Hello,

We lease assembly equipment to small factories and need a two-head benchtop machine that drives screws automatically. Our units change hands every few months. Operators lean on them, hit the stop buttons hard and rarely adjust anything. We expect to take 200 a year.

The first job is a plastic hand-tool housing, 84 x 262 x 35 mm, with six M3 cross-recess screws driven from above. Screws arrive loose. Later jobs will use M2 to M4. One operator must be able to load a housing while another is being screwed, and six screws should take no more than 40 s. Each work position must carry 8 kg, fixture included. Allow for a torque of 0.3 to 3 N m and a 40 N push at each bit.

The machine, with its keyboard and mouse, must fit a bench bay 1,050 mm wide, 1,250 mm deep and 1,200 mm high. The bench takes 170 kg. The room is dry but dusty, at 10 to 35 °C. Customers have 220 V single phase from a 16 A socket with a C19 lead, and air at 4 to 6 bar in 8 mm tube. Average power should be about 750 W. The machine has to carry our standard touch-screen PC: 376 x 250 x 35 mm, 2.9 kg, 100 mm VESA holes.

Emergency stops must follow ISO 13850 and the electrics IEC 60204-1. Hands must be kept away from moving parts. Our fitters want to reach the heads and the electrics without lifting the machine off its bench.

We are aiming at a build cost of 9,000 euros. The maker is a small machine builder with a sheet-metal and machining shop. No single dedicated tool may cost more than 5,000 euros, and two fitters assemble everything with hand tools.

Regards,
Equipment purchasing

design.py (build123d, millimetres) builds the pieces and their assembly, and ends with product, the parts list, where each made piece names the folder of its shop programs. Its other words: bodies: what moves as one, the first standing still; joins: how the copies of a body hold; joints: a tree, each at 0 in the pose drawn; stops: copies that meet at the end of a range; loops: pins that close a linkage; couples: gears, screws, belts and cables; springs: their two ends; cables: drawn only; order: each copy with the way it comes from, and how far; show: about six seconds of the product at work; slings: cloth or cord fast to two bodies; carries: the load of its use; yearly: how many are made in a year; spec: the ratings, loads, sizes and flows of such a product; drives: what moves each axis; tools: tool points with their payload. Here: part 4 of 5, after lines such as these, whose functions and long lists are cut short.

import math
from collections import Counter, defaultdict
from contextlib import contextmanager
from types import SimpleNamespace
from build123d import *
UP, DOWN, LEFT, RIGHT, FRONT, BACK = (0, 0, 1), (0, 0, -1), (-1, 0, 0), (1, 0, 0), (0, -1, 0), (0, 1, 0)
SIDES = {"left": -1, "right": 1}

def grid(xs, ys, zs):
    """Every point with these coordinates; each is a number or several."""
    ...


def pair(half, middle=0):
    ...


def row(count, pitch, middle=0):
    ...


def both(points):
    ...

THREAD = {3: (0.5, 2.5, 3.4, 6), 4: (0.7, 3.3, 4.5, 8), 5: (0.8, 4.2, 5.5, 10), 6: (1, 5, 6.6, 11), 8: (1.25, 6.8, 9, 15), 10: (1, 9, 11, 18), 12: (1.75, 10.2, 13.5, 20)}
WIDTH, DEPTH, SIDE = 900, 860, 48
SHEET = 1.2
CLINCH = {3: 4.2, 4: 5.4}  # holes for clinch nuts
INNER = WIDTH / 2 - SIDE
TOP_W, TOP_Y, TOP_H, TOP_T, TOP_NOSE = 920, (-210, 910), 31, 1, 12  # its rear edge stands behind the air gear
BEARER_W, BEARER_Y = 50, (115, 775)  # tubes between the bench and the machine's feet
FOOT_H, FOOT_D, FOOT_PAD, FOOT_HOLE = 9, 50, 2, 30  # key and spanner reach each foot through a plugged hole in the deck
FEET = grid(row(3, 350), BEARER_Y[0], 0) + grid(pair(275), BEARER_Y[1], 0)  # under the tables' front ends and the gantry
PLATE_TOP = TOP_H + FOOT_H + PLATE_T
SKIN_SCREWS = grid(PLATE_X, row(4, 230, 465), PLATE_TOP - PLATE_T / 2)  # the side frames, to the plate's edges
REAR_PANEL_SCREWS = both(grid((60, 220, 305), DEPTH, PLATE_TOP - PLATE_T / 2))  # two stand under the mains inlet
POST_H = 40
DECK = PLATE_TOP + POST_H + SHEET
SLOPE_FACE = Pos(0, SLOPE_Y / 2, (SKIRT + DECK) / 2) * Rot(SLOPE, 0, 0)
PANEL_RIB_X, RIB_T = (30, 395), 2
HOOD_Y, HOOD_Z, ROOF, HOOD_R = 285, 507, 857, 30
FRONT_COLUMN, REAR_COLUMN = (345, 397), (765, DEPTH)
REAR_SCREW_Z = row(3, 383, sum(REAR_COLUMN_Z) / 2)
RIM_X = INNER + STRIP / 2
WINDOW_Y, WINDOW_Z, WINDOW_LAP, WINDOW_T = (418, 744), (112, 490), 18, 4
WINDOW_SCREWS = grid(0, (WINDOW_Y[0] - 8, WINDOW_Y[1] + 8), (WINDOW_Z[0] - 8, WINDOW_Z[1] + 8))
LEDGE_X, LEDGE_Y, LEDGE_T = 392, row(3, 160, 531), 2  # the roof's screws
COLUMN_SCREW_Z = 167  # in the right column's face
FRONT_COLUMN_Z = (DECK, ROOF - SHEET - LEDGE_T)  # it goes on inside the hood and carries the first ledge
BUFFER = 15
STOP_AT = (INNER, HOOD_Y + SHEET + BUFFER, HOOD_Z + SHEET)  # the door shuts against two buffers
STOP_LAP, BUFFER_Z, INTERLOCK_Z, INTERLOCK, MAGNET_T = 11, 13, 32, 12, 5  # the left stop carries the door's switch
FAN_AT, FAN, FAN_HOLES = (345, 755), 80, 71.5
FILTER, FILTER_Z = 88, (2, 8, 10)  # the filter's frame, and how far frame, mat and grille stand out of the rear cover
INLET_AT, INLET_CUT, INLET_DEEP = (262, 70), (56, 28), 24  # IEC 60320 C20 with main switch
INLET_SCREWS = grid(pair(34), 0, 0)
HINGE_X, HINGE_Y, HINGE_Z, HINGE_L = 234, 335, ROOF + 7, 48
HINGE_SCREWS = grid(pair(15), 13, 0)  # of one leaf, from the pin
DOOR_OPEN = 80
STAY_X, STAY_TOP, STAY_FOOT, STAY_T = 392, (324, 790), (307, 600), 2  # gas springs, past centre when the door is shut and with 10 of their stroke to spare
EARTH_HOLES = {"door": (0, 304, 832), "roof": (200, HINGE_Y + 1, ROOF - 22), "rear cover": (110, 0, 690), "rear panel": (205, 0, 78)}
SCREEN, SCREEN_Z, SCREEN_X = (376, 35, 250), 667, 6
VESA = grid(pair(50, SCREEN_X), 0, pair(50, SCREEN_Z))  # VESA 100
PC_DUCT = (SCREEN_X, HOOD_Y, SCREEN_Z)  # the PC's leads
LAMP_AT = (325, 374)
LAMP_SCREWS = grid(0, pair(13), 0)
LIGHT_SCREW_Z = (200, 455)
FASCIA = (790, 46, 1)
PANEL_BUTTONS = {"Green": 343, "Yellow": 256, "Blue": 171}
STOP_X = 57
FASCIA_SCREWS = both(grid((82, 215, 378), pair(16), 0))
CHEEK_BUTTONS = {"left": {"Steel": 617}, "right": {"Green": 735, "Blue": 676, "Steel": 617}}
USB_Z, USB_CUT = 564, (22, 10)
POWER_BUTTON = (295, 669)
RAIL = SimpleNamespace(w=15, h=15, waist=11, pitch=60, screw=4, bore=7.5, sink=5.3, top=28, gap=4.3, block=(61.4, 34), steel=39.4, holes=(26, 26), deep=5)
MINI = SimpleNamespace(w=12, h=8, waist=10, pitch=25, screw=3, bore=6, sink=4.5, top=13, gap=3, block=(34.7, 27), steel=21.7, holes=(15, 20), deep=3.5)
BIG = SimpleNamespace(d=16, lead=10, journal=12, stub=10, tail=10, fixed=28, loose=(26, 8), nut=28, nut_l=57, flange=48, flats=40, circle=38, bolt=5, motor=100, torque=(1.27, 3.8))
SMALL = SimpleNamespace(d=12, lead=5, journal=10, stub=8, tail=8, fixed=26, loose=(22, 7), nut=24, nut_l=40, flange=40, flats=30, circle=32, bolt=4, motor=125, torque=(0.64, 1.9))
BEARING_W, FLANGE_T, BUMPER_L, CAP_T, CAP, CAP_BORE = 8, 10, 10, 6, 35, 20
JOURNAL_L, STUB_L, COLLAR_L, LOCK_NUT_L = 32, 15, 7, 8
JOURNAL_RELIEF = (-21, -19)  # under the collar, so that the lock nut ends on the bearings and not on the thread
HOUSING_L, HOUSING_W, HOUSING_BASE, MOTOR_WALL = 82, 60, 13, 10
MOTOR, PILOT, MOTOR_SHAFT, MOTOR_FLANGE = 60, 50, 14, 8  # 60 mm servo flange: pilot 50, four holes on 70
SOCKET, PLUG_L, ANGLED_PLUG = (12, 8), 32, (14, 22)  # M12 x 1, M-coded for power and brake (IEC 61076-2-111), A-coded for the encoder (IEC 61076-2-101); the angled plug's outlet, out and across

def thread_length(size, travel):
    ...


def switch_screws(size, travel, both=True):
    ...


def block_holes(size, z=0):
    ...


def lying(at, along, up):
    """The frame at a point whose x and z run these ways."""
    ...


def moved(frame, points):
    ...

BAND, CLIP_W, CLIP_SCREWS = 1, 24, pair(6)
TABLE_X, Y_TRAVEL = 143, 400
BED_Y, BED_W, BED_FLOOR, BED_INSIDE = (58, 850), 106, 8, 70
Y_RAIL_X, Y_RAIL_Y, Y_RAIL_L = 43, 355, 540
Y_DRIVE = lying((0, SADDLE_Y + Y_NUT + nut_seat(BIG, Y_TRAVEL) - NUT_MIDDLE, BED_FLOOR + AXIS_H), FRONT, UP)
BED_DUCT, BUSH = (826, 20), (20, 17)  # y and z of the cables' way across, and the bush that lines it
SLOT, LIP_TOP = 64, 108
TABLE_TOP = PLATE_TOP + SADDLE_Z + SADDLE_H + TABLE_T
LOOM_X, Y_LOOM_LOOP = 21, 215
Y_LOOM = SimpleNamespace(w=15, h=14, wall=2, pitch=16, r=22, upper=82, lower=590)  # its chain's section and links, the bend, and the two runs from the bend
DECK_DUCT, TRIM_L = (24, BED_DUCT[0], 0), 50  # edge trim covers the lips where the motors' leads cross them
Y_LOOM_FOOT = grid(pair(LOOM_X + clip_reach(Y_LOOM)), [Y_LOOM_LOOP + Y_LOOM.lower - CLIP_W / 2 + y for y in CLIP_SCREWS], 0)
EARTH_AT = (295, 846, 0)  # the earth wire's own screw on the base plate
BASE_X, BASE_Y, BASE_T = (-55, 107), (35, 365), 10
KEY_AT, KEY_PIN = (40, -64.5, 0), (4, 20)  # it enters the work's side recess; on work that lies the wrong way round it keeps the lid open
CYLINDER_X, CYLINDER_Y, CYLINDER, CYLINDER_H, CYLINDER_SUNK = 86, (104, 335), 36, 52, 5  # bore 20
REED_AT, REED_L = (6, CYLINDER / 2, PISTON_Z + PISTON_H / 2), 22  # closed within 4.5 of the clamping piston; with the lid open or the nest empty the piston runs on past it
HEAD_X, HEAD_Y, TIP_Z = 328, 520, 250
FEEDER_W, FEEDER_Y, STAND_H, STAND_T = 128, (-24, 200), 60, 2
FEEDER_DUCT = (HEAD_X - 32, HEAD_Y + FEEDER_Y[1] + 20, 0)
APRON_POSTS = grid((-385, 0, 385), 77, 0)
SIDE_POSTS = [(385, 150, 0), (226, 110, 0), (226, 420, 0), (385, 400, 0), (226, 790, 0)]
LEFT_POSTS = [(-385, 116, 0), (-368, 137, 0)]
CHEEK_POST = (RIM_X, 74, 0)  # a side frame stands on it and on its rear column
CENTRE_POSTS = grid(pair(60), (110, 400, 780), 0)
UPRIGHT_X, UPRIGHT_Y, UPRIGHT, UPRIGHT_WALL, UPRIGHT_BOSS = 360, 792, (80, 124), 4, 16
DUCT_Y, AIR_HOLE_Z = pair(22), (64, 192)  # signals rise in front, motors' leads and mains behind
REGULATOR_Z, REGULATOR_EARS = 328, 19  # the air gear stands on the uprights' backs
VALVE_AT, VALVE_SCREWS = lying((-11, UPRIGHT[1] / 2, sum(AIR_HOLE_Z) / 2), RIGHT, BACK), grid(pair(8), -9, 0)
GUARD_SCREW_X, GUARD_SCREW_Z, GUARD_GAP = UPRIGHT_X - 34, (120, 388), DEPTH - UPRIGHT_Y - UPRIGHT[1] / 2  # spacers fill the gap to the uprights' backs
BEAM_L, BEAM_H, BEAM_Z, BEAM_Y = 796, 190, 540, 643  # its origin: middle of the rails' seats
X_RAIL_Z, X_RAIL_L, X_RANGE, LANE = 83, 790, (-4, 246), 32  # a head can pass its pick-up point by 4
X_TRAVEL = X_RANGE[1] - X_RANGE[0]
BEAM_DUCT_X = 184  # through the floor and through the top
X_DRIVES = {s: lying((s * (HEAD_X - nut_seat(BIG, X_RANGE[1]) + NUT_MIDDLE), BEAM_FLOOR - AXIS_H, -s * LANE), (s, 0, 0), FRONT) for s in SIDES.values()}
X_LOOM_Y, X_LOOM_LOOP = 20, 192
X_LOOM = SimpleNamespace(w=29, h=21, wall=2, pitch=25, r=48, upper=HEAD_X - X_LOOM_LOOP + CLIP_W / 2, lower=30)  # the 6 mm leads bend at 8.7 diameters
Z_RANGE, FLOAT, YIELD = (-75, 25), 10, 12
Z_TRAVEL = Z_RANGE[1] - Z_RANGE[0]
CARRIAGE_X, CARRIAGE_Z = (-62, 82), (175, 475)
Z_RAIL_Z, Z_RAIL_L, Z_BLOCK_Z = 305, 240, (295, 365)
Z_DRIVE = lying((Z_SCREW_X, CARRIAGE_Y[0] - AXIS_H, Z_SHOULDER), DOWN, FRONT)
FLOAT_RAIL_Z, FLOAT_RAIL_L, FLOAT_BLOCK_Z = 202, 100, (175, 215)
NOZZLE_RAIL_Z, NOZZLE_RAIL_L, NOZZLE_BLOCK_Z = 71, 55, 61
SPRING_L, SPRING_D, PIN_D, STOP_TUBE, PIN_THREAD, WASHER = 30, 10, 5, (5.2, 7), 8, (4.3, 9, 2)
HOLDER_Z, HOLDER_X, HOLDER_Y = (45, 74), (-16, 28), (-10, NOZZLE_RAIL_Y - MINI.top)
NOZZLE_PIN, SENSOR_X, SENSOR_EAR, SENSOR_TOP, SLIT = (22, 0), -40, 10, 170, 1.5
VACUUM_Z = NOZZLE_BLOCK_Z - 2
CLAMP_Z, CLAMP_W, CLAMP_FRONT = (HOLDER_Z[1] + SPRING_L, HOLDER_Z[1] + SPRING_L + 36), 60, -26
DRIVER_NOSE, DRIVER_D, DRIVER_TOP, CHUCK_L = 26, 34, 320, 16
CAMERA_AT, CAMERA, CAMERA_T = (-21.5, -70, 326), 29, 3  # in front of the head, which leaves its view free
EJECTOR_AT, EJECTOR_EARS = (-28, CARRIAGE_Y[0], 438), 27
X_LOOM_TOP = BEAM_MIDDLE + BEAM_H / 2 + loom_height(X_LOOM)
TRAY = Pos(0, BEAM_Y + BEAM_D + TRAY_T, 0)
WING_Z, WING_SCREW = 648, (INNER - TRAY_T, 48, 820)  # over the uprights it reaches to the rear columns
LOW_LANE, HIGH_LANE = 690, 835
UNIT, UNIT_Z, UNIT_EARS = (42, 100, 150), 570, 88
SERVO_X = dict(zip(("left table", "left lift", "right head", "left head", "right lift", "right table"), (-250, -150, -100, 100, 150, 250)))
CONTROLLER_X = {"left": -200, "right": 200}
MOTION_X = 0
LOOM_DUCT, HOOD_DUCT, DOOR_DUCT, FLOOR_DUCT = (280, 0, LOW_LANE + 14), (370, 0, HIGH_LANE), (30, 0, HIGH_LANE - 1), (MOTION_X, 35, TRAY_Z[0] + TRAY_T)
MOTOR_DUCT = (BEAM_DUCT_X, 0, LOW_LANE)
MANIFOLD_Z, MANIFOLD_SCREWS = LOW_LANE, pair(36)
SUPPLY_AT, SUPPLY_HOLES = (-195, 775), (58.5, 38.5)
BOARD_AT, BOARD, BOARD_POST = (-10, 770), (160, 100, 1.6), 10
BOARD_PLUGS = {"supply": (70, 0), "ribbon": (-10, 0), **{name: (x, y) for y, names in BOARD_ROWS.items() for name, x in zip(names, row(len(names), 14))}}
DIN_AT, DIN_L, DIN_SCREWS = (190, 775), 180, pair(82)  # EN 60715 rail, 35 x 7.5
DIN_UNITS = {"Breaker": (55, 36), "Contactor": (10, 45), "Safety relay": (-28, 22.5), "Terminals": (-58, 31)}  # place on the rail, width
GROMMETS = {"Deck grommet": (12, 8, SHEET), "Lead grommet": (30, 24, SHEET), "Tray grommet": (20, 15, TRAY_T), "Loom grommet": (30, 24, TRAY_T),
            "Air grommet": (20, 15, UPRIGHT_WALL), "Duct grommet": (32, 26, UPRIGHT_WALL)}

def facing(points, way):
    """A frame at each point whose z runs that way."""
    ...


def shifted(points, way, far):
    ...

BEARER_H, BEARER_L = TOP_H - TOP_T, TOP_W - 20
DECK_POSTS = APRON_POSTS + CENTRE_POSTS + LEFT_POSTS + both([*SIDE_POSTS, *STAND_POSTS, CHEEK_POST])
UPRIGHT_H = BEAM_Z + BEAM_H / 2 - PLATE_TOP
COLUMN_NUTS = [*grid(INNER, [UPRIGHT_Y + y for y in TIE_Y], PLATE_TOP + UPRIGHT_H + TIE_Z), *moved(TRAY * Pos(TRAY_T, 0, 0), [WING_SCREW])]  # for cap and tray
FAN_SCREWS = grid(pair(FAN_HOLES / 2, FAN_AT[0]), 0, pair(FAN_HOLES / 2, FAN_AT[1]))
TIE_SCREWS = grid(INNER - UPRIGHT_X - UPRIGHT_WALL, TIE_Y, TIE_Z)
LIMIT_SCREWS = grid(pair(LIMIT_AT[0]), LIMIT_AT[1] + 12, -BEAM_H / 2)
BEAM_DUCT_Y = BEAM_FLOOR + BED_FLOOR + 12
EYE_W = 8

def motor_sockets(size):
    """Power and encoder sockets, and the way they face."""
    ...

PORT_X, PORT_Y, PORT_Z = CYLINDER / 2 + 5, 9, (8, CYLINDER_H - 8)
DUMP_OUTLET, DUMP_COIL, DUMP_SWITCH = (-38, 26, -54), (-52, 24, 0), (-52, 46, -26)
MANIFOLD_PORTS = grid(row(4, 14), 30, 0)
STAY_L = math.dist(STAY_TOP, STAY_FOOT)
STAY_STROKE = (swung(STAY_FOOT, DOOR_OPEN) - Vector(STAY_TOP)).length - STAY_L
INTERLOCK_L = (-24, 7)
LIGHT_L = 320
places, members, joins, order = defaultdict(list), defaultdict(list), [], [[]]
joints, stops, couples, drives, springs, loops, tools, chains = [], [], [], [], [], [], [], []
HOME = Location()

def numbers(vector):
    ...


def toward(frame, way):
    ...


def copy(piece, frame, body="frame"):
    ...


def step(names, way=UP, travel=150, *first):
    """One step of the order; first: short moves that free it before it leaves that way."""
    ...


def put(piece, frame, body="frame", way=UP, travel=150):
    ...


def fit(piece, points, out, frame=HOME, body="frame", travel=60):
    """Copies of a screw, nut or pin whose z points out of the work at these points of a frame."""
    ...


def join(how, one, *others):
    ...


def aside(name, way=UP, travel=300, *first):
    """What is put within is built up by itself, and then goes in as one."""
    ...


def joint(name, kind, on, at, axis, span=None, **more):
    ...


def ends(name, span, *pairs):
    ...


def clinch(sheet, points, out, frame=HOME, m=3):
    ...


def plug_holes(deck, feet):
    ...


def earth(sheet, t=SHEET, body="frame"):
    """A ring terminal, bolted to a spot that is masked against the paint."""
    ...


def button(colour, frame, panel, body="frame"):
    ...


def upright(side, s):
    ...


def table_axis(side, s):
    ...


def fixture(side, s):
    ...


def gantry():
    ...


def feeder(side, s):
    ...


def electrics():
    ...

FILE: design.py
def side_frame(side, s):
    out, inward, turn = (s, 0, 0), (-s, 0, 0), Rot(0, 0, 90 - 90 * s)
    with aside(f"{side} side frame", out):
        skin = put("Side skin", Pos(s * (WIDTH - SHEET) / 2, 0, 0))
        base = put("Base cheek", Pos(s * RIM_X, 0, 0), way=inward)
        column_at = Pos(s * RIM_X, sum(FRONT_COLUMN) / 2, sum(FRONT_COLUMN_Z) / 2) * turn
        with aside(f"{side} front column", inward):
            front = put("Front column", column_at)
            clinch(front, grid(s * (INNER + SHEET), sum(FRONT_COLUMN) / 2, LIGHT_SCREW_Z), out)
            if s > 0:
                clinch(front, [(RIM_X, FRONT_COLUMN[0] + SHEET, COLUMN_SCREW_Z)], BACK)
                fit("Button screw M3x6", [(RIM_X, FRONT_COLUMN[0], COLUMN_SCREW_Z)], FRONT)
        with aside(f"{side} rear column", inward):
            rear = put("Rear column", Pos(s * RIM_X, sum(REAR_COLUMN) / 2, REAR_SCREW_Z[1]) * Rot(0, 90 - 90 * s, 0))
            clinch(rear, grid(s * RIM_X, DEPTH - SHEET, REAR_SCREW_Z), FRONT)
            clinch(rear, [(s * (x + SHEET), y, z) for x, y, z in COLUMN_NUTS], out, m=4)
        cheek = put(f"{side.title()} hood cheek", Pos(s * RIM_X, 0, 0), way=inward)
        join("weld", skin, base, front, rear, cheek)  # stitch welds, ground flush
        stop = put("Door stop", Pos(s * STOP_AT[0], *STOP_AT[1:]), way=inward)
        with aside(f"{side} ledges", inward):
            ledges = step([copy("Roof ledge", Pos(s * LEDGE_X, y, ROOF - SHEET) * turn) for y in LEDGE_Y])
            for ledge, y in zip(ledges, LEDGE_Y):
                clinch(ledge, [(s * LEDGE_X, y, FRONT_COLUMN_Z[1])], DOWN)
        join("weld", cheek, stop, *ledges)  # spot welds
        join("weld", front, ledges[0], put("Stay hanger", HANGERS[s], way=inward))
        join("glue", stop, *fit("Door buffer", [(s * (STOP_AT[0] - STOP_LAP), STOP_AT[1], STOP_AT[2] + BUFFER_Z)], FRONT, travel=12))
        if s < 0:
            put("Door switch", DOOR_SWITCH, way=FRONT)
            fit("Switch nut", [(0, 0, 0)], UP, DOOR_SWITCH)
            fit("Switch nut", [(0, 0, -LEDGE_T)], DOWN, DOOR_SWITCH, travel=30)
        put("Side window", Pos(s * (WIDTH / 2 - SHEET - WINDOW_T / 2), 0, 0), way=inward)
        fit("Button screw M4x12", shifted(WINDOW_SCREWS, out, WIDTH / 2), out)
        fit("Lock nut M4", shifted(WINDOW_SCREWS, out, WIDTH / 2 - SHEET - WINDOW_T), inward)
        light = Pos(s * INNER, sum(FRONT_COLUMN) / 2, sum(LIGHT_SCREW_Z) / 2) * turn
        put("Light bar", light, way=inward)
        fit("Button screw M3x10", grid(s * (INNER - 7), sum(FRONT_COLUMN) / 2, LIGHT_SCREW_Z), inward)
        for colour, z in CHEEK_BUTTONS[side].items():
            button(colour, lying((s * RIM_X, HOOD_Y, z), RIGHT, FRONT), SHEET)
        if s > 0:
            join("snap", cheek, put("USB port", Pos(RIM_X, HOOD_Y, USB_Z), way=FRONT))
    fit("Button screw M5x10", [(s * (x + SHEET), y, z) for x, y, z in SKIN_SCREWS], out)
    fit("Button screw M4x8", [(s * CHEEK_POST[0], CHEEK_POST[1], DECK)], UP)
    fit("Screw M4x8", [*((s * (UPRIGHT_X + x), UPRIGHT_Y + y, PLATE_TOP + UPRIGHT_H + z) for x, y, z in TIE_SCREWS), *moved(TRAY, [(s * WING_SCREW[0], *WING_SCREW[1:])])], inward)


def front_panel():
    face = SLOPE_FACE * Pos(0, 0, FASCIA[2])
    with aside("front panel", FRONT):
        panel = put("Front panel", HOME)
        clinch(panel, shifted(FASCIA_SCREWS, DOWN, SHEET), DOWN, SLOPE_FACE)
        join("weld", panel, *step([copy("Panel rib", Pos(at)) for at in both(grid(PANEL_RIB_X, 0, 0))], DOWN))
        fascia = put("Fascia", SLOPE_FACE, way=toward(face, UP))
        fit("Button screw M3x6", FASCIA_SCREWS, UP, face)
        for s in SIDES.values():
            for colour, x in PANEL_BUTTONS.items():
                button(colour, face * Pos(s * x, 0, 0), FASCIA[2] + SHEET)
            join("glue", fascia, put("Stop background", face * Pos(s * STOP_X, 0, 0), way=toward(face, UP), travel=50))
            step([copy(f"Stop {part}", face * Pos(s * STOP_X, 0, 0)) for part in ("body", "head")], toward(face, UP), 50)
            fit("Stop nut", [(s * STOP_X, 0, -FASCIA[2] - SHEET)], DOWN, face)
    fit("Button screw M4x8", shifted(APRON_POSTS, UP, DECK), UP, travel=20)


def stay_pin(at, way, body):
    """A gas spring's pin and its nut, which come up behind the door."""
    step([copy("Stay pin", facing([at], (way, 0, 0))[0], body)], DOWN, 350, [60 * way, 0, 0])
    step([copy("Lock nut M5", facing(shifted([at], (-way, 0, 0), STAY_T), (-way, 0, 0))[0], body)], DOWN, 310, [-12 * way, 0, 0], [0, 12, -40], [math.copysign(80, -at[0]), 0, 0])


def hood():
    with aside("roof"):
        put("Roof", Pos(0, 0, ROOF))
        earth("roof")
        step([copy(f"Lamp {part}", Pos(*LAMP_AT, ROOF)) for part in ("stand", "lens", "cap")])
        fit("Screw M4x8", LAMP_SCREWS, DOWN, Pos(*LAMP_AT, ROOF - SHEET))
    with aside("door", FRONT):
        door = put("Door", HOME, "door")
        join("weld", door, *step([copy("Door rib", Pos(x - RIB_T / 2, 0, 0), "door") for x in (*pair(HINGE_X), *pair(STAY_X - (EYE_W + RIB_T) / 2))], BACK))
        earth("door", RIB_T, "door")
        fit("Lead grommet", shifted([PC_DUCT], BACK, SHEET), BACK, body="door")
        join("glue", door, *fit("Door magnet", [(0, 0, BUFFER)], DOWN, DOOR_SWITCH, "door"))
        join("glue", *step([copy(part, Pos(SCREEN_X, HOOD_Y, SCREEN_Z), "door") for part in ("Panel PC", "Display")], FRONT))
        fit("Screw M4x8", shifted(VESA, BACK, HOOD_Y + SHEET), BACK, body="door")
        button("Red", lying((POWER_BUTTON[0], HOOD_Y, POWER_BUTTON[1]), RIGHT, FRONT), SHEET, "door")
    joint("door", "hinge", "frame", (0, HINGE_Y, HINGE_Z), LEFT, (0, DOOR_OPEN))
    along = (0, *((b - a) / STAY_L for a, b in zip(STAY_TOP, STAY_FOOT)))
    for side, s in SIDES.items():
        pin, tube, rod = Pos(s * HINGE_X, HINGE_Y, HINGE_Z), f"{side} stay", f"{side} stay rod"
        step([copy("Hinge fixed leaf", pin), copy("Hinge door leaf", pin, "door")])
        for way, body in ((1, "frame"), (-1, "door")):
            fit("Screw M4x6", [(x, way * y, ROOF - SHEET - HINGE_Z) for x, y, _ in HINGE_SCREWS], DOWN, pin, body)
        stay = lying((s * STAY_X, *STAY_TOP), RIGHT, along)
        strut = step([copy("Gas spring tube", stay, tube), copy("Gas spring rod", stay, rod)], (s, 0, 0), 60)
        stay_pin((s * (STAY_X - EYE_W / 2), *STAY_FOOT), s, "door")
        joint(tube, "hinge", "frame", stay.position, LEFT)
        joint(rod, "slide", tube, stay.position, along, (0, STAY_STROKE))
        loops.append({"between": [rod, "door"], "at": [s * STAY_X, *STAY_FOOT], "axis": list(RIGHT)})
    ends("door", (0, DOOR_OPEN), (door, "Door buffer-1"), strut)


TABLE_LOOMS = {s: lying((s * LOOM_X, Y_LOOM_LOOP, DECK), BACK, UP) for s in SIDES.values()}
HEAD_LOOMS = {s: lying((s * X_LOOM_LOOP, BEAM_Y + X_LOOM_Y, BEAM_Z + BEAM_H / 2), (s, 0, 0), UP) for s in SIDES.values()}
HANGERS = {s: Pos(s * (STAY_X + EYE_W / 2), *STAY_TOP) * Rot(0, 90 - 90 * s, 0) for s in SIDES.values()}
EARTH_TAGS = {sheet: Pos(shift) * lying(EARTH_HOLES[sheet], Vector(UP).cross(Vector(out)), out) for sheet, shift, out in (
    ("door", (HINGE_X - RIB_T / 2, 0, 0), LEFT), ("roof", (0, SHEET, 0), BACK), ("rear cover", (0, DEPTH, 0), FRONT), ("rear panel", (0, DEPTH, 0), FRONT))}
DOOR_SWITCH = lying((STOP_LAP - STOP_AT[0], STOP_AT[1], STOP_AT[2] + INTERLOCK_Z), RIGHT, FRONT)
MANIFOLD = TRAY * Pos(0, 0, MANIFOLD_Z)
BOARD_FRAME = TRAY * lying((BOARD_AT[0], BOARD_POST, BOARD_AT[1]), LEFT, BACK)
UPRIGHTS = {s: Pos(s * UPRIGHT_X, UPRIGHT_Y, PLATE_TOP) for s in SIDES.values()}
REGULATOR = UPRIGHTS[-1] * Pos(0, UPRIGHT[1] / 2, REGULATOR_Z)
VALVES = {s: upright * VALVE_AT for s, upright in UPRIGHTS.items()}


def plan():
    top = put("Steel top", HOME)
    join("weld", top, *step([copy("Bearer", Pos(0, y, BEARER_H / 2) * Rot(0, 0, 90)) for y in BEARER_Y], DOWN))
    with aside("machine"):
        put("Base plate", Pos(0, 0, PLATE_TOP))
        for side, s in SIDES.items():
            upright(side, s)
        feet = [step([copy("Levelling foot", Pos(x, y, TOP_H + FOOT_H)), copy("Foot pad", Pos(x, y, TOP_H))], DOWN)[1] for x, y, _ in FEET]
        fit("Thin nut M12", shifted(FEET, UP, PLATE_TOP), UP)
        for side, s in SIDES.items():
            table_axis(side, s)
        put("Earth tag", Pos(0, 0, PLATE_TOP) * Pos(EARTH_AT))
        fit("Screw M4x8", shifted([EARTH_AT], UP, PLATE_TOP + 0.8), UP)
        fit("Deck post", shifted(DECK_POSTS, UP, PLATE_TOP), UP)
        with aside("centre deck"):
            deck = put("Centre deck", Pos(0, 0, DECK))
            clinch(deck, shifted(Y_LOOM_FOOT, UP, DECK - SHEET), DOWN)
            fit("Lead grommet", both(shifted([DECK_DUCT], UP, DECK)), UP)
            join("clamp", deck, *fit("Edge trim", grid(pair(TABLE_X - SLOT - SHEET / 2), DECK_DUCT[1], LIP_TOP), UP))
        plug_holes(deck, [foot for foot in FEET if not foot[0]])
        for side, s in SIDES.items():
            plug_holes(put(f"{side.title()} deck", Pos(0, 0, DECK)), [foot for foot in FEET if s * foot[0] > 0])
        fit("Deck grommet", both(shifted([FEEDER_DUCT], UP, DECK)), UP)
        fit("Button screw M4x8", shifted(CENTRE_POSTS + both(SIDE_POSTS) + LEFT_POSTS, UP, DECK), UP)
        front_panel()
        for side, s in SIDES.items():
            feeder(side, s)
            fixture(side, s)
        gantry()
        electrics()
        put("Regulator", REGULATOR, way=BACK)
        fit("Screw M4x8", grid(pair(REGULATOR_EARS), 2, 0), BACK, REGULATOR)
        for side, s in SIDES.items():
            side_frame(side, s)
        with aside("hood", UP, 400, [0, -20, 0]):
            hood()
        fit("Button screw M3x6", grid(pair(LEDGE_X), LEDGE_Y, ROOF), UP)
        for s, hanger in HANGERS.items():
            stay_pin(tuple(hanger.position), -s, "frame")
        fit("Guard spacer", grid(pair(GUARD_SCREW_X), DEPTH - GUARD_GAP, GUARD_SCREW_Z), BACK)
        put("Rear guard", Pos(0, DEPTH, 0), way=BACK)
        fit("Button screw M4x12", grid(pair(GUARD_SCREW_X), DEPTH + SHEET, GUARD_SCREW_Z), BACK)
        with aside("rear panel", BACK):
            inlet = Pos(INLET_AT[0], DEPTH + SHEET, INLET_AT[1])
            put("Rear panel", Pos(0, DEPTH, 0))
            put("Mains inlet", inlet, way=BACK)
            fit("Button screw M3x10", shifted(INLET_SCREWS, BACK, 3), BACK, inlet)
            fit("Lock nut M3", shifted(INLET_SCREWS, FRONT, SHEET), FRONT, inlet)
            earth("rear panel")
        fit("Button screw M4x10", shifted(REAR_PANEL_SCREWS, BACK, SHEET), BACK)
        with aside("rear cover", BACK):
            put("Rear cover", Pos(0, DEPTH, 0))
            earth("rear cover")
            put("Fan", lying((FAN_AT[0], DEPTH, FAN_AT[1]), RIGHT, FRONT), way=FRONT)
            intake = lying((FAN_AT[0], DEPTH + SHEET, FAN_AT[1]), RIGHT, BACK)
            frame = put("Filter frame", intake, way=BACK)
            fit("Button screw M4x12", shifted(FAN_SCREWS, BACK, DEPTH + SHEET + FILTER_Z[0]), BACK)
            put("Filter mat", intake * Pos(0, 0, FILTER_Z[0]), way=BACK)  # shut in between frame and grille
            join("snap", frame, put("Filter grille", intake, way=BACK))
        fit("Button screw M3x6", grid(pair(RIM_X), DEPTH + SHEET, REAR_SCREW_Z), BACK)
    join("rests", top, *feet)
    join("rests", top, put("Keyboard", Pos(-91, -188, TOP_H)))
    join("rests", top, step([copy(f"Mouse {part}", Pos(191, -106, TOP_H)) for part in ("base", "shell")])[0])


plan()


# Cables and air
#
# Supply rails
#   220 V 16 A    C20 inlet with its switch, 3 x 2.5 to the breaker, and on to contactor and 24 V supply; earth to the base plate's own screw and to the rail,
#                 and by wires of their own to rear panel, rear cover, roof and door; side frames, decks and rear guard are bolted on masked faces
#   220 V 15 A    contactor, terminals, then in two chains of 3 x 1.5, each to three servo drives and one screwdriver controller.
#                 The controller ramps all axes at 5 m/s2 at most: the six motors then take 0.9 kW and the screwdrivers 0.3 kW, 9 A in all at a power factor of 0.6
#   24 V 6.5 A    supply to the PC 1.7 A, IO board 2.2 A behind its fuse, motion controller and cameras 0.7 A, and through the safety relay to brakes 0.6 A, contactor, STO and dump valve 0.5 A
#   48 V 3 A      each screwdriver controller to its screwdriver
#   air 5 bar     regulator, dump valve with pressure switch, manifold, two ejectors, and two clamp valves that let through 3 bar
# A lead of several cores is drawn as one, and ends at one of its terminals
# What drives or reads what
#   table motors, encoders and end switches    own servo drive, 8.4 A peak in 4 x 0.75; centre deck, bed, upright
#   head motors and encoders                   own servo drive, 8.4 A peak in 4 x 0.75; through the beam
#   head home and limit switches               motion controller; through and under the beam
#   lift motors, brakes, encoders, switches    own lift drive, 4.8 A peak in 4 x 0.75 and its brake output; head chain
#   screwdrivers and depth sensors             own screwdriver controller; head chain
#   cameras, PC, drives, IO board              motion controller, by Ethernet, bus and ribbon
#   buttons, feeders, vacuum switches          IO board's inputs
#   clamps' reed switches, pressure switch     IO board's inputs; a table starts only with air, and with both its clamps on the lid for 0.3 s (two switches in series, table chain)
#   clamp and ejector valves, lamp, lights     IO board's outputs; the fan runs from its fused rail
#   stop buttons and door switch               safety relay, in series in two channels; the hood's blue button resets it once the contactor's mirror contact has closed
#   safety relay                               STO of all drives and screwdriver controllers, which then brake; the contactor; the brakes' 24 V;
#                                              the dump valve, which vents clamps and ejectors; and a signal to the motion controller

cables, strands = [], Counter()
POWER, SIGNAL, LIGHT_LEAD, EARTH, AIR, VACUUM = "black rubber", "dark grey plastic", "white plastic", "#9acd32 plastic", "#202428 plastic", "#dfe8ee plastic"
BEND = 3.05  # radius, in diameters
LANE_Y, RISER_X = TRAY.position.Y + 60, UPRIGHT_X - UPRIGHT[0] / 2 - 20


def cable(d, finish, *route):
    """A lead round corners (x, y, z), or (x, y, z, radius); a name in the route is the body that carries what follows."""
    corners, body = [], "frame"
    for item in route:
        if isinstance(item, str):
            body = item
        else:
            corners.append((body, Vector(item[:3]), item[3] if len(item) > 3 else BEND * d))
    ways = [(b[1] - a[1]).normalized() for a, b in zip(corners, corners[1:])]
    through = []
    for (body, at, radius), before, after in zip(corners, [ways[0], *ways], [*ways, ways[-1]]):
        reach = radius * math.tan(math.radians(before.get_angle(after)) / 2)
        for point, way in ((at - before * reach, before), (at + after * reach, after)):
            if not through or math.dist(through[-1][1], point) > 1:
                through.append([body, numbers(point), numbers(way)])
    cables.append({"d": d, "finish": finish, "through": through})


def strand(duct, gap=3):
    """The next free place across a bundle, which fills from its middle outward."""
    strands[duct] += 1
    radius, angle = gap * math.sqrt(strands[duct] - 0.5), math.radians(137.5 * strands[duct])
    return radius * math.cos(angle), radius * math.sin(angle)


def riser(s, rear=False):
    """From under the deck up through an upright and its cap."""
    u, v = strand(("upright", s, rear))
    x, y, z = s * (UPRIGHT_X - v), UPRIGHT_Y + DUCT_Y[rear] + u, PLATE_TOP + BED_DUCT[1] + v
    return [(s * RISER_X, y, z), (x, y, z), (x, y, LOW_LANE + v)]


def to_front_riser(s, start):
    """From a point behind the foot, round it."""
    up = riser(s)
    return [(up[0][0], *start[1:]), *up]


def through_back(s, hole, u, v):
    """From behind an upright in through one of its air holes."""
    return moved(UPRIGHTS[s], grid(u, (UPRIGHT[1] / 2 + 17, DUCT_Y[1] + 6), AIR_HOLE_Z[hole] + v))


def up_from_back(s, u, v, rear=False):
    outside, (x, _, z) = through_back(s, 1, u, v)
    *_, top = riser(s, rear)
    return [outside, (x, top[1], z), (*top[:2], z + 100), top]


def across_bed(s, x):
    u, v = strand(("bed", s), 2.3)
    return grid((s * x, s * (TABLE_X + BED_W / 2 + 25)), BED_DUCT[0] + u, PLATE_TOP + BED_DUCT[1] + v)


def through_tray(duct, s=1, gap=2.3):
    """From the work space into the bay."""
    u, v = strand((duct, s), gap)
    return moved(TRAY, grid(s * duct[0] + u, (-22, 28), duct[2] + v))


def unit_plug(x, z=LOW_LANE):
    strands[x] += 1
    return grid(x, TRAY.position.Y + 96 - 7.5 * strands[x], (z, UNIT_Z + UNIT[2] / 2 + 8))


def board_plug(name, z):
    (x, y, plug_z), = moved(BOARD_FRAME, [(*BOARD_PLUGS[name], BOARD[2])])
    return [(x, LANE_Y, z), (x, LANE_Y, plug_z), (x, y, plug_z)]


def rail_terminal(name, column, level, y=30):
    x, width = DIN_UNITS[name]
    return moved(TRAY, grid(DIN_AT[0] + x + column * width / 4, (48 + y, 42), DIN_AT[1] + 32 * level))


def supply_terminal(number, y=60):
    return moved(TRAY, grid(SUPPLY_AT[0] + 71, (19, 19 + y), row(7, 9.5, SUPPLY_AT[1])[number]))


def beneath(ends, z=LOW_LANE):
    return [(*ends[0][:2], z), *ends]


POWERED = sorted([*SERVO_X.values(), *CONTROLLER_X.values()])


def under_unit(x, y):
    bottom = UNIT_Z - UNIT[2] / 2 - 8
    return moved(TRAY, grid(x, y, (bottom, bottom - 25)))


def daisy_chain(d, finish, y, xs):
    for a, b in zip(xs, xs[1:]):
        cable(d, finish, *under_unit(a + 4, y), *under_unit(b - 4, y)[::-1])


def button_tail(frame, deep=26):
    return moved(frame, grid(0, 0, (-deep, -47)))


def over_head(s, d, height):
    """From the tray through a head's chain, the thick leads in its outer layer, and up behind the carriage."""
    thick = d > 4
    strands[s, thick] += 1
    across, up = (row(4, 6.2) if thick else row(5, 4.6))[strands[s, thick] - 1], -4 if thick else 3
    y, low, r = BEAM_Y + X_LOOM_Y + across, BEAM_Z + BEAM_H / 2 + BAND + X_LOOM.h / 2 + up, X_LOOM.r - up
    (x, _, z), behind = through_tray(LOOM_DUCT, s, 3)
    bend, out = s * (X_LOOM_LOOP - r), s * (HEAD_X + 36 - up)
    return [behind, (x, y, z), (x, y, low), (bend, y, low, r), "left head" if s < 0 else "right head", (bend, y, low + 2 * r, r), (out, y, low + 2 * r), (out, y, TIP_Z + height)]


def from_door(*end):
    """Under the roof, between the heads, into the bay."""
    (x, y, z), behind = through_tray(DOOR_DUCT)
    return [*grid(x, (HINGE_Y + 90, y - 50), ROOF - 7), (x, y, z), behind, *end]


def tag_tail(sheet, drop):
    return moved(EARTH_TAGS[sheet], grid(0, (-16, -drop), 2.4))


def wire_earth():
    door, roof, cover = tag_tail("door", 70), tag_tail("roof", 40), tag_tail("rear cover", 70)
    cable(3, EARTH, "door", *door, "frame", (*roof[1][:2], door[1][2]), roof[0])
    cable(3, EARTH, *roof, (DOOR_DUCT[0], HINGE_Y + 25, roof[1][2]), *from_door(*beneath(rail_terminal("Terminals", -1, 1), HIGH_LANE)))
    cable(3, EARTH, *cover, (cover[1][0], DEPTH - 24, cover[1][2]), (cover[1][0], DEPTH - 24, DIN_AT[1] + 32), *rail_terminal("Terminals", 1, 1))


def wire_supply():
    inlet = [(INLET_AT[0] + u, DEPTH + SHEET - INLET_DEEP, INLET_AT[1]) for u in (3, -13)]
    (_, y, z), *up = riser(1, True)
    cable(8, POWER, inlet[0], (inlet[0][0], y, z), *up, *beneath(rail_terminal("Breaker", 1, -1, 40)))
    cable(3, EARTH, inlet[1], (inlet[1][0], 815, INLET_AT[1]), (EARTH_AT[0], 815, PLATE_TOP + 2.4), (EARTH_AT[0], EARTH_AT[1] - 16, PLATE_TOP + 2.4))
    cable(3, EARTH, *moved(EARTH_TAGS["rear panel"], [(0, -16, 2.4), (0, -26, 2.4), (0, -23, 50)]), (EARTH_AT[0], 805, PLATE_TOP + 2.4), (EARTH_AT[0], EARTH_AT[1] - 16, PLATE_TOP + 2.4))
    cable(6, POWER, *rail_terminal("Breaker", -1, 1)[::-1], *rail_terminal("Contactor", -1, 1))
    cable(5, POWER, *rail_terminal("Breaker", 1, 1, 44)[::-1], *supply_terminal(6, 73)[::-1])
    cable(6, POWER, *rail_terminal("Contactor", -1, -1)[::-1], *rail_terminal("Terminals", 1, -1))
    cable(4, SIGNAL, *supply_terminal(2, 41), *board_plug("supply", BOARD_AT[1])[1:])
    cable(3, SIGNAL, *supply_terminal(0, 25), *unit_plug(MOTION_X, LOW_LANE + 22))
    cable(1.5, LIGHT_LEAD, *board_plug("ribbon", LOW_LANE)[::-1], unit_plug(MOTION_X)[1])
    cable(4, SIGNAL, (FAN_AT[0] - FAN / 2, DEPTH - 12, FAN_AT[1] + 25), (FAN_AT[0] - FAN, DEPTH - 12, FAN_AT[1] + 25), (FAN_AT[0] - FAN, DEPTH - 20, HIGH_LANE), *board_plug("fan", HIGH_LANE))
    for s in SIDES.values():
        feed, (plug, loop) = rail_terminal("Terminals", -1, -1, 58), under_unit(s * (POWERED[-4] - 4), 72)
        cable(6, POWER, *feed[::-1], (s * 55, feed[0][1], LOW_LANE - 10), (s * 55, *loop[1:]), loop, plug)
        daisy_chain(6, POWER, 72, sorted(s * x for x in POWERED[-4:]))
    daisy_chain(4, SIGNAL, 50, sorted([*POWERED, MOTION_X]))


def wire_safety():
    relay = lambda column, level: rail_terminal("Safety relay", column, level, 35)
    cable(3, SIGNAL, *supply_terminal(3, 64), *relay(-1, 1))
    cable(4, SIGNAL, *rail_terminal("Safety relay", 1, 1, 18)[::-1], *rail_terminal("Contactor", 1, 1, 18))  # coil and mirror contact
    for x in (MOTION_X, SERVO_X["left lift"], SERVO_X["right lift"]):
        cable(3, SIGNAL, *relay(-1, -1)[::-1], *unit_plug(x, LOW_LANE + 22))
    plug, loop = under_unit(POWERED[-1] + 4, 60)
    cable(4, SIGNAL, *relay(1, -1)[::-1], (plug[0] + 36, relay(1, -1)[0][1], LOW_LANE - 10), (plug[0] + 36, *loop[1:]), loop, plug)  # STO
    daisy_chain(4, SIGNAL, 60, POWERED)
    cable(4, SIGNAL, *moved(DOOR_SWITCH, grid(0, 0, (INTERLOCK_L[0], -120))), *along_hood(-1), *beneath(relay(-1, 1), HIGH_LANE))


def wire_air():
    outlet, (_, y, z) = moved(REGULATOR, [DUMP_OUTLET])[0], moved(MANIFOLD, [(0, 11, 0)])[0]
    (x, behind, low), *up = up_from_back(-1, -3, 0, True)
    cable(8, AIR, outlet, (*outlet[:2], outlet[2] - 30), (x, behind + 20, low), *up, (-150, up[-1][1], z), (-110, y, z), (-52, y, z))
    for (u, v, w), slot, end in ((DUMP_COIL, (1.5, 5), beneath(rail_terminal("Safety relay", -1, -1))), (DUMP_SWITCH, (4.6, 2.5), board_plug("air", LOW_LANE))):
        (x, behind, low), *up = up_from_back(-1, *slot)
        cable(3, SIGNAL, *moved(REGULATOR, [(u, v, w), (u - 12, v, w), (u - 12, 46, w - 26), (u - 12, 46, -100)]), (x, behind + 20, low), *up, *end)


def manifold_port(number, z=LOW_LANE):
    (x, y, port), = moved(MANIFOLD, MANIFOLD_PORTS[number:number + 1])
    return [(x, y, port), (x, y + 26, port), (math.copysign(90, x), y + 26, z)]


def wire_table(side, s):
    bed = Pos(s * TABLE_X, 0, PLATE_TOP) * Y_DRIVE
    for d, (u, _, v), apart in zip((6, 5), motor_sockets(BIG)[0], pair(4)):
        (x, y, z), (down, out) = moved(bed, [(u - HOUSING_L - ANGLED_PLUG[0], -s * ANGLED_PLUG[1], v)])[0], across_bed(s, DECK_DUCT[0] + apart)
        over = LIP_TOP + 7
        cable(d, POWER, (x, y, z), (x - s * 8, y, z), (s * (TABLE_X - SLOT + 8), DECK_DUCT[1] + apart, over), (*down[:2], over), down, out, *riser(s, True), *unit_plug(SERVO_X[f"{side} table"]))


def wire_end_switches(side, s):
    """Along the bed's wall, and in under the motor."""
    bed, gap = Pos(s * TABLE_X, 0, PLATE_TOP) * Y_DRIVE, s * (TABLE_X + (HOUSING_W + BED_INSIDE) / 4)
    flange = bed.position.Y + HOUSING_L + MOTOR_FLANGE
    for (_, y, z), rise in zip(moved(bed, shifted(switch_screws(BIG, Y_TRAVEL), UP, 4)), (3.5, 0)):
        down, out = across_bed(s, TABLE_X + 24)
        run = [(gap, y + 40), (gap, flange + 10), (down[0], flange + 50), (down[0], down[1] - 20)]
        cable(3, SIGNAL, (s * (TABLE_X + 5), y, z), (gap, y, z), *((u, v, z + rise) for u, v in run), down, out, *to_front_riser(s, out), *unit_plug(SERVO_X[f"{side} table"]))


def along_table(s, k, up):
    """From beside the bed, up through the centre deck and through a table's chain, to the fixture's rear corner."""
    x, r = s * (LOOM_X + 2.5 * k), Y_LOOM.r - up
    low, bend, (down, out) = DECK + BAND + Y_LOOM.h / 2 + up, Y_LOOM_LOOP - r, across_bed(s, LOOM_X + 2.5 * k)
    return [out, down, (x, down[1], low), (x, bend, low, r), "left table" if s < 0 else "right table", (x, bend, low + 2 * r, r), (x, BASE_Y[1] + 18, low + 2 * r)]


def wire_clamps(side, s):
    tee, corner = s * (TABLE_X + CYLINDER_X + PORT_X), BASE_Y[1] + 18
    for k, port in zip((-1, 1), PORT_Z):
        z, chain, (behind, inside), (duct, foot, _) = TABLE_TOP + BASE_T + port, along_table(s, k, -2), through_back(s, 0, 2.5 * k, 0), riser(s, True)
        cable(4, AIR, *moved(VALVES[s], grid(9.5 * k, (25.5, 32), 9)), behind, (inside[0], foot[1], inside[2]), (inside[0], *foot[1:]), duct, *chain, (tee, corner, z), (tee, CYLINDER_Y[1] + PORT_Y, z))
        cable(4, AIR, f"{side} table", *grid(tee, (CYLINDER_Y[1] - PORT_Y, CYLINDER_Y[0] + PORT_Y), z))
    top, turn = TABLE_TOP + BASE_T + REED_AT[2] + REED_L / 2, corner + 6  # the switches' leads climb behind the tubes, and run between them
    for k, y in zip((-1, 1), CYLINDER_Y):
        x, y, z, (*chain, (u, _, v)) = s * (TABLE_X + CYLINDER_X + REED_AT[0]), y + s * (REED_AT[1] + 2), top + 8, along_table(s, k, 2.5)
        cable(2.5, SIGNAL, *[*to_front_riser(s, chain[0]), *board_plug(f"{side} valve", LOW_LANE)][::-1], *chain, (u, turn, v), (tee + s * (2 - k * 1.5), turn, z), (tee + s * (2 - k * 1.5), y, z), (x, y, z), (x, y, top))
    cable(3, SIGNAL, *moved(VALVES[s], grid(42, (-10, -26), 11)), *up_from_back(s, 4.6, -1.5), *board_plug(f"{side} valve", LOW_LANE))
    cable(4, AIR, *moved(VALVES[s], grid(0, (-25.5, -32), 9)), *up_from_back(s, 1.5, -4.8, True), *manifold_port(2 if s > 0 else 1)[::-1])


def wire_base(side, s):
    face = SLOPE_FACE * Pos(0, 0, FASCIA[2])
    for name, x, deep in [*((colour.lower(), x, 26) for colour, x in PANEL_BUTTONS.items()), ("stop", STOP_X, 30)]:
        (u, v), up = strand(("deck", s), 2.6), riser(s)
        lane, past_bed = s * (RISER_X + 10 + u), [(s * (TABLE_X + SLOT), BED_Y[0] - 5 + u, PLATE_TOP - 10 + v)] * (x < TABLE_X + SLOT)
        end = beneath(rail_terminal("Safety relay", s, -1)) if name == "stop" else board_plug(f"{side} {name}", LOW_LANE)
        cable(4, SIGNAL, *button_tail(face * Pos(s * x, 0, 0), deep), *past_bed, *grid(lane, (BED_Y[0], FEEDER_DUCT[1] - 90), DECK - 10 + v), (up[0][0], FEEDER_DUCT[1] - 30, up[0][2]), *up, *end)
    x, y, up = s * FEEDER_DUCT[0], FEEDER_DUCT[1], riser(s)
    cable(4, POWER, *grid(x, (HEAD_Y + FEEDER_Y[1], y), DECK + STAND_H + 20), (x, y, up[0][2]), *up, *board_plug(f"{side} feeder", LOW_LANE))


def out_of_beam(s, lane):
    """Through the beam's floor and top, into the bay."""
    (x, _, z), behind = through_tray(MOTOR_DUCT, s)
    y = BEAM_Y + BEAM_DUCT_Y + z - LOW_LANE
    return [(x, y, lane + z - LOW_LANE), (x, y, z), behind]


def wire_beam(side, s):
    beam = Pos(0, BEAM_Y, BEAM_Z)
    for d, (x, y, z) in zip((6, 5), moved(beam * X_DRIVES[s] * Pos(-HOUSING_L - PLUG_L, 0, 0), motor_sockets(BIG)[0])):
        out = out_of_beam(-s, z)
        cable(d, POWER, (x, y, z), (out[0][0], y, z), *out, *unit_plug(SERVO_X[f"{side} head"]))
    (x, y, z), out = moved(beam * X_DRIVES[s], shifted(switch_screws(BIG, X_TRAVEL, False), UP, 3))[0], out_of_beam(s, BEAM_Z + s * LANE)
    cable(3, SIGNAL, (x, y, z + 5 * s), *grid((x, s * (BEAM_DUCT_X + 30)), y - 1, BEAM_Z), (out[0][0], y - 16, out[0][2]), *out, *unit_plug(MOTION_X))
    (x, y, z), (u, duct, _) = moved(beam, LIMIT_SCREWS)[s > 0], moved(TRAY, [FLOOR_DUCT])[0]
    cable(3, SIGNAL, (x, y + 8, z - 2.5), (x, y + 20, z - 2.5), (u + 2 * s, y + 50, z - 20), *grid(u + 2 * s, duct, (z - 20, UNIT_Z - UNIT[2] / 2 - 8)))

def wire_head(side, s):
    here, drive, controller = Pos(s * HEAD_X, HEAD_Y, TIP_Z), SERVO_X[f"{side} lift"], CONTROLLER_X[side]
    at, top = lambda *points: moved(here, points), X_LOOM_TOP + 14
    source = lambda x: unit_plug(x, LOOM_DUCT[2])[::-1]
    for d, (x, y, z) in zip((6, 5), moved(Z_DRIVE * Pos(-HOUSING_L, -PLUG_L, 0), motor_sockets(SMALL)[0])):
        cable(d, POWER, *source(drive), *over_head(s, d, z), *at((x - 26, y + 50, z), (x - 26, y, z), (x, y, z)))
    cable(6, POWER, *source(controller), *over_head(s, 6, top + 18), *at((0, 90, top + 18), (6, -80, top + 18)), f"{side} driver", *at((6, -80, DRIVER_TOP + 110), (0, 0, DRIVER_TOP + 90), (0, 0, DRIVER_TOP + 8)))
    x, y, z = CAMERA_AT
    cable(5, SIGNAL, *source(MOTION_X), *over_head(s, 5, top + 12), *at((x, 90, top + 12), *grid(x, y, (top + 12, z + 21))))
    plug, loop = SENSOR_TOP - 10, {"left": 26, "right": 42}[side]
    bow = at(*grid(SENSOR_X - 42 - loop, 0, (plug + loop + 5, plug - 40)), (SENSOR_X - 25, 0, plug - 40))
    cable(3, LIGHT_LEAD, *source(controller), *over_head(s, 3, top), *at(*grid(SENSOR_X - 18, -32, (top, 255))), f"{side} driver",
          (*bow[0], 2 * loop), (*bow[1], loop), (*bow[2], 15), *at((SENSOR_X - 25, 0, plug), (SENSOR_X - 13, 0, plug)))
    for x, y, z in moved(Z_DRIVE, shifted(switch_screws(SMALL, Z_TRAVEL), UP, 4)):
        edge = CARRIAGE_X[1] + 4 + z / 60
        cable(3, SIGNAL, *source(drive), *over_head(s, 3, top), *at((edge, y + 30, top), *grid(edge, y, (top, z)), (x + 5, y, z)))
    x, y, z = shifted([EJECTOR_AT], FRONT, 28)[0]
    cable(4, SIGNAL, *board_plug(f"{side} ejector", LOOM_DUCT[2])[::-1], *over_head(s, 4, top + 5), *at(*grid(x - 26, y, (top + 5, z)), (x - 10, y, z)))
    cable(4, AIR, *manifold_port(3 * (s > 0)), (s * (LOOM_DUCT[0] - 30), LANE_Y, LOOM_DUCT[2]), *over_head(s, 4, top + 5), *at(*grid(x, y, (top + 5, z + 22))))
    elbow = HOLDER_X[1] + 9
    cable(4, VACUUM, f"{side} head", *at(*grid(x, y, (z - 22, z - 38)), (x, -45, z - 38), (elbow, -45, z - 38)), f"{side} nozzle", *at((elbow, -110, 300), *grid(elbow, 0, (240, VACUUM_Z + 1))))


def along_hood(s):
    """In the hood's upper corner, past the head, into the bay."""
    (x, y, z), _ = through_tray(HOOD_DUCT, s)
    return [*grid(x + s * (RIM_X + 10 - HOOD_DUCT[0]), (HOOD_Y + 180, y), z), (x, y, z), (x, LANE_Y, z)]


def wire_hood(side, s):
    to_board = lambda name: [*along_hood(s), *board_plug(name, HIGH_LANE)]
    for colour, z in CHEEK_BUTTONS[side].items():
        tail = button_tail(lying((s * RIM_X, HOOD_Y, z), RIGHT, FRONT))
        end = [*along_hood(s), *beneath(rail_terminal("Safety relay", 1, 1), HIGH_LANE)] if colour == "Blue" else to_board(f"{side} hood {colour.lower()}")
        cable(4, SIGNAL, *tail, *grid(s * (INNER - 10), (tail[1][1], FRONT_COLUMN[1] + 25), z), *end)
    cable(4, LIGHT_LEAD, *grid(s * (INNER - 3.5), sum(FRONT_COLUMN) / 2, ((sum(LIGHT_SCREW_Z) + LIGHT_L) / 2, HOOD_Z + 25)), (s * (INNER - 3.5), FRONT_COLUMN[1] + 25, HOOD_Z + 45), *to_board(f"{side} light"))
    if s > 0:
        cable(4, POWER, *grid(*LAMP_AT, (ROOF, HIGH_LANE)), (LAMP_AT[0] + 10, LAMP_AT[1] + 30, HIGH_LANE), *to_board("lamp"))


def wire_door():
    def from_pc():
        u, v = strand("door", 4)
        return ["door", *grid(SCREEN_X + u, (HOOD_Y - 8, HOOD_Y + 30), SCREEN_Z + v)]

    def slack(x):
        """A hanging loop, long enough for the open door."""
        return [*from_pc(), (x, HOOD_Y + 30, SCREEN_Z - 85), "frame", *grid(x, HINGE_Y + 40, (SCREEN_Z - 85, ROOF - 70))]

    for d, end in ((4, beneath(supply_terminal(1)[::-1], HIGH_LANE)), (5, [(MOTION_X, DEPTH - 45, HIGH_LANE), *unit_plug(MOTION_X)])):
        cable(d, SIGNAL, *slack(SCREEN_X + 6 * d - 6), *from_door(*end))
    x, y = STAY_X - 14, FRONT_COLUMN[0] - 10
    cable(4, SIGNAL, *slack(SCREEN_X + 44), *grid(x, HINGE_Y + 40, (ROOF - 70, USB_Z)), (x, y, USB_Z), *grid(RIM_X, (y, HOOD_Y + 22), USB_Z))
    cable(4, SIGNAL, *from_pc(), (SCREEN_X + 40, HOOD_Y + 30, SCREEN_Z + 40), *button_tail(lying((POWER_BUTTON[0], HOOD_Y, POWER_BUTTON[1]), RIGHT, FRONT))[::-1])


def wire():
    for part in (wire_supply, wire_air, wire_safety, wire_earth, wire_door):
        part()
    for side, s in SIDES.items():
        for part in (wire_table, wire_base, wire_clamps, wire_end_switches, wire_beam, wire_head, wire_hood):
            part(side, s)


wire()

# What each piece is

def made(name, material, finish, **more):
    return {name: {"folder": name.lower().replace(" ", "_"), "material": material, "finish": finish, **more}}


def unit(sold_as, material, **parts):
    """The parts of one bought unit: name=(finish, grams) or (finish, grams, threads)."""
    return {name.replace("_", " "): {"bought": sold_as, "material": material, "finish": finish, "grams": grams, **({"threads": threads[0]} if threads else {})} for name, (finish, grams, *threads) in parts.items()}


def threads(m, points, way, depth, male=False, pitch=None):
    return [{"male": male, "d": m, "pitch": pitch or THREAD[m][0], "from": list(p), "to": list(q)} for p, q in zip(points, shifted(points, way, depth))]


def guide_unit(kind, size, length):
    small = size is MINI
    return unit(f"profile rail and carriage {'miniature 12' if small else 15}, {length} long, {2.84 if small else 11.4} kN", "bearing steel", **{
        f"{kind} rail": ("ground steel", round(length * (0.65 if small else 1.45))), f"{kind} block": ("ground steel", 34 if small else 180, threads(size.screw, block_holes(size, size.top), DOWN, size.deep))})


def screw_unit(kind, size, travel):
    length = thread_length(size, travel)
    return unit(f"ball screw and nut {size.d} x {size.lead}, thread {length} long, C7", "bearing steel", **{
        f"{kind} screw": ("bright steel", round((length + 40) * size.d ** 2 * 0.0056), threads(size.journal, [(JOURNAL_RELIEF[0], 0, 0)], LEFT, JOURNAL_L + JOURNAL_RELIEF[0], True, 1)),
        f"{kind} nut": ("grey steel", 240 if size is BIG else 130)})


def drive_units(series, size, fixed, loose, motor, grams):
    rings = lambda name, sold_as, g: unit(sold_as, "bearing steel", **{f"{name} inner ring": ("bright steel", g), f"{name} outer ring": ("bright steel", g + 3)})
    return {
        **rings(f"{series} bearing", f"angular contact ball bearing {fixed}, {size.journal} x {size.fixed} x {BEARING_W}", 7),
        **rings(f"{series} end bearing", f"deep groove ball bearing {loose}-2Z, {size.tail} x {size.loose[0]} x {size.loose[1]}", size.tail - 4),
        **unit(f"bearing lock nut M{size.journal}x1", "steel C45", **{f"{series} lock nut": ("blackened steel", size.journal + 2, threads(size.journal, ORIGIN, UP, LOCK_NUT_L, pitch=1))}),
        **unit(f"ground bearing spacer {size.journal} x {size.journal + 4.5} x {COLLAR_L}", "steel C45", **{f"{series} collar": ("blackened steel", 5)}),
        **unit(f"shaft circlip DIN 471 {size.tail}", "spring steel", **{f"{series} circlip": ("blackened steel", 0.3)}),
        **unit(f"disc coupling with clamp hubs, {size.stub} x {MOTOR_SHAFT}, 4 N m", "aluminium 6061-T6", **{f"{series} coupling": ("aluminium", 50)}),
        **unit(motor, "aluminium 6061-T6", **{f"{series} motor": ("black paint", grams, threads(SOCKET[0], *motor_sockets(size), SOCKET[1], True, 1)), f"{series} motor shaft": ("bright steel", 105)})}


ALU, PROFILE, STEEL, STAINLESS, PHENOLIC = "aluminium 6061-T6", "aluminium 6063-T6", "steel DC01", "stainless steel 304", "phenolic laminate"
WHITE, SILVER, BLACK, ORANGE = "#eceff1 paint", "anodised aluminium", "#1c1e21 anodised aluminium", "#d9822b plastic"
ORIGIN = [(0, 0, 0)]
MADE = {
    (STEEL, WHITE): ["Front panel", "Left deck", "Centre deck", "Right deck", "Rear panel", "Side skin", "Base cheek", "Front column", "Rear column", "Left hood cheek", "Right hood cheek", "Roof ledge",
                     "Door stop", "Roof", "Door", "Stay hanger", "Door rib", "Rear cover", "Rear guard", "Panel rib"],
    (STEEL, "#3c3f41 paint"): ["Fascia", "Feeder stand", "Loom arm"],
    (STEEL, "zinc steel"): ["Camera bracket", "Loom hook", "Limit flag"],
    (STAINLESS, "stainless steel"): ["Steel top", "Bearer"],
    ("stainless steel 303", "stainless steel"): ["Nozzle", "Nozzle pin", "Float pin"],
    ("spring steel", "bright steel"): ["Float spring", "Nozzle spring"],
    (PROFILE, SILVER): ["Table bed", "Upright", "Beam"],
    ("aluminium 5052-H32", SILVER): ["Cover strip"],
    ("aluminium 5052-H32", "aluminium"): ["Tray", "Upright cap"],
    (ALU, SILVER): ["Base plate", "Drive housing", "Lift housing", "Bearing cap", "Drive end block", "Lift end block", "Table nut housing", "Head nut housing", "Saddle", "End plate", "Strip bar", "Carriage", "Lift slide",
                    "Nut bracket", "Float lug", "Nozzle holder", "Press spacer", "Lid tab", "Lid post", "Lid knuckle"],
    (ALU, BLACK): ["Table", "Driver plate", "Driver clamp"],
    ("aluminium 5052-H32", "#12b5e0 paint"): ["Driver cover"],
    ("acrylic", "#19aee0 translucent plastic"): ["Side window"],
    (PHENOLIC, ORANGE): ["Fixture base", "Press plate", "Fixture lid"],
    (PHENOLIC, "#5a3a1c plastic"): ["Nest"],
    ("acetal (POM)", "#e3dfbd plastic"): ["Press pad"],
    ("FR4", "green"): ["IO board"],
}
M12_PLUG = ("black plastic", 9, threads(SOCKET[0], [(0, 0, 0.5)], UP, SOCKET[1] - 0.5, pitch=1))
BUTTON = "vandal-proof metal switch for a 22 hole, with coloured lens, momentary, 24 V 5 A"
pieces = {
    **{name: entry for kind, names in MADE.items() for name in names for entry in made(name, *kind).values()},
    **{name: {"bought": name.replace("Button screw", "ISO7380").replace("Screw", "ISO4762")} for name in places if "crew M" in name},
    **{f"Lock nut M{m}": {"bought": f"ISO10511 M{m}"} for m in (3, 4, 5)},
    **unit("spacer washer 4.3 x 9 x 2", "mild steel S235", Stop_washer=("zinc steel", 0.8)),
    **unit("spacer tube 4.3 x 8 x 6", "mild steel S235", Guard_spacer=("zinc steel", 1.7)),
    **unit(f"spacer tube 5.2 x 7 x {SPRING_L - FLOAT}", "brass C360", Float_stop=("brass", 2.9)),
    **unit(f"spacer tube 5.2 x 7 x {SPRING_L - YIELD}", "brass C360", Nozzle_stop=("brass", 2.6)),
    **{f"Clinch nut M{m}": {"bought": f"CLINCH M{m}"} for m in CLINCH},
    "Washer M6": {"bought": "ISO7089 M6"},
    **{name: entry for grommet, (hole, bore, wall) in GROMMETS.items()
       for name, entry in unit(f"snap grommet {hole} x {bore} for a {wall} mm wall", "rubber EPDM", **{grommet: ("black rubber", round(hole * (wall + 5) * (hole - bore + 2) / 600, 1))}).items()},
    **unit(f"flanged cable bush {BUSH[0]} x {BUSH[1]}, 18 long", "PA6", Bed_bush=("black plastic", 2)),
    **unit(f"flanged cable bush {BUSH[0]} x {BUSH[1]}, 8 long", "PA6", Beam_bush=("black plastic", 1)),
    **unit(f"snap-in hole plug {FOOT_HOLE}", "PA6", Hole_plug=("#eceff1 plastic", 2)),
    **unit(f"self-gripping edge trim with steel clip, {TRIM_L} long", "PVC", Edge_trim=("black plastic", 3)),
    **unit("urethane washer 5 x 9 x 3, 70 Shore A", "TPU", Stop_cushion=("#d8a03a plastic", 0.2)),
    "Thin nut M12": {"bought": "ISO4035 M12"},
    "Key pin": {"bought": f"ISO2338 {KEY_PIN[0]}x{KEY_PIN[1]}"},
    **unit("hardened locating pin with flange, round head 6 f6, shank 6 p6", "tool steel O1", Round_pin=("ground steel", 4)),
    **unit("hardened locating pin with flange, diamond head 6 f6, shank 6 p6", "tool steel O1", Diamond_pin=("ground steel", 4)),
    **unit("shoulder screw ISO 7379, 10 x 16, M8", "bolt steel 23MnB4", Fitted_screw=("blackened steel", 24, threads(8, ORIGIN, DOWN, 13, True))),
    **unit("shoulder screw ISO 7379, 6 x 12, M5", "bolt steel 23MnB4", Pivot_screw=("blackened steel", 6, threads(5, ORIGIN, DOWN, 9.5, True))),
    **guide_unit("Table", RAIL, Y_RAIL_L), **guide_unit("Head", RAIL, X_RAIL_L), **guide_unit("Lift", RAIL, Z_RAIL_L), **guide_unit("Float", MINI, FLOAT_RAIL_L), **guide_unit("Nozzle", MINI, NOZZLE_RAIL_L),
    **screw_unit("Table", BIG, Y_TRAVEL), **screw_unit("Head", BIG, X_TRAVEL), **screw_unit("Lift", SMALL, Z_TRAVEL),
    **drive_units("Drive", BIG, 7001, 6000, "AC servo motor 220 V 400 W, 60 flange, 1.27 N m, 3000 rpm, 17-bit encoder", 1100),
    **drive_units("Lift", SMALL, 7000, 608, "AC servo motor 220 V 200 W with 24 V brake, 60 flange, 0.64 N m, 3000 rpm, 17-bit encoder", 1150),
    **unit("urethane bumper ring 17 x 24 x 10", "TPU", Bumper=("#d8a03a plastic", 3)),
    **unit("flat inductive proximity switch 24 V, NC, 4 mm range", "PBT-GF30", Home_switch=("dark grey plastic", 5)),
    **unit("inductive limit switch 24 V, NC, 8 mm range", "PBT-GF30", Limit_switch=("#3f5a35 plastic", 25)),
    **unit(f"one-piece drag chain, inside 11 x 10, radius {Y_LOOM.r}", "PP", Table_chain=("black plastic", 60)),
    **unit(f"one-piece drag chain, inside 25 x 17, radius {X_LOOM.r}", "PP", Head_chain=("black plastic", 80)),
    **unit("clip-on end bracket with strain relief, for a drag chain 11 x 10", "PA6", Table_chain_bracket=("black plastic", 3)),
    **unit("clip-on end bracket with strain relief, for a drag chain 25 x 17", "PA6", Head_chain_bracket=("black plastic", 5)),
    **unit("keyed M12 motor plug, straight, M-coded, 6 poles, 630 V 8 A", "PA6 V0", Motor_plug=M12_PLUG),
    **unit("keyed M12 motor plug, angled, M-coded, 6 poles, 630 V 8 A", "PA6 V0", Angled_motor_plug=M12_PLUG),
    **unit("keyed M12 signal plug, straight, A-coded, 8 poles, screened", "PA6 V0", Signal_plug=M12_PLUG),
    **unit("keyed M12 signal plug, angled, A-coded, 8 poles, screened", "PA6 V0", Angled_signal_plug=M12_PLUG),
    **unit("levelling foot M12 x 26, base 50, with bonded non-slip pad", "steel C45", Levelling_foot=("zinc steel", 85, threads(12, ORIGIN, UP, 26, True))),
    **unit("levelling foot M12 x 26, base 50, with bonded non-slip pad", "rubber NBR", Foot_pad=("black rubber", 5)),
    **unit("hexagon standoff M4 x 40, male and female", "free-cutting steel 11SMnPb30", Deck_post=("zinc steel", 13, threads(4, ORIGIN, DOWN, 8, True) + threads(4, [(0, 0, POST_H)], DOWN, 9))),
    **unit("hexagon standoff M3 x 10, male and female", "brass C360", Board_post=("brass", 2, threads(3, ORIGIN, DOWN, 5, True) + threads(3, [(0, 0, BOARD_POST)], DOWN, 6))),
    **unit("servo screwdriver 48 V 100 W with planetary gearbox and encoder, 0.3 to 3 N m, 1000 rpm", ALU, Screwdriver=("aluminium", 620), Chuck=("bright steel", 40)),
    **unit("cross-recess bit size 1, 4 mm half-moon shank, 100 long", "tool steel O1", Bit=("bright steel", 10)),
    **unit("shaft sealing ring with one lip, 4 x 8 x 2", "rubber NBR", Packing=("black rubber", 0.2)),
    **unit("pen displacement sensor 24 V, 12 mm stroke, M10x1", STAINLESS, Depth_sensor=("stainless steel", 60, threads(10, [(0, 0, CLAMP_Z[0] - 2)], UP, SENSOR_EAR + 2, True)), Sensor_plunger=("bright steel", 9, threads(3, [(0, 0, HOLDER_Z[1])], DOWN, 5, True))),
    **unit("push-in elbow M5, 4 mm tube", "brass C360", Vacuum_elbow=("nickel", 6, threads(5, ORIGIN, DOWN, 4, True))),
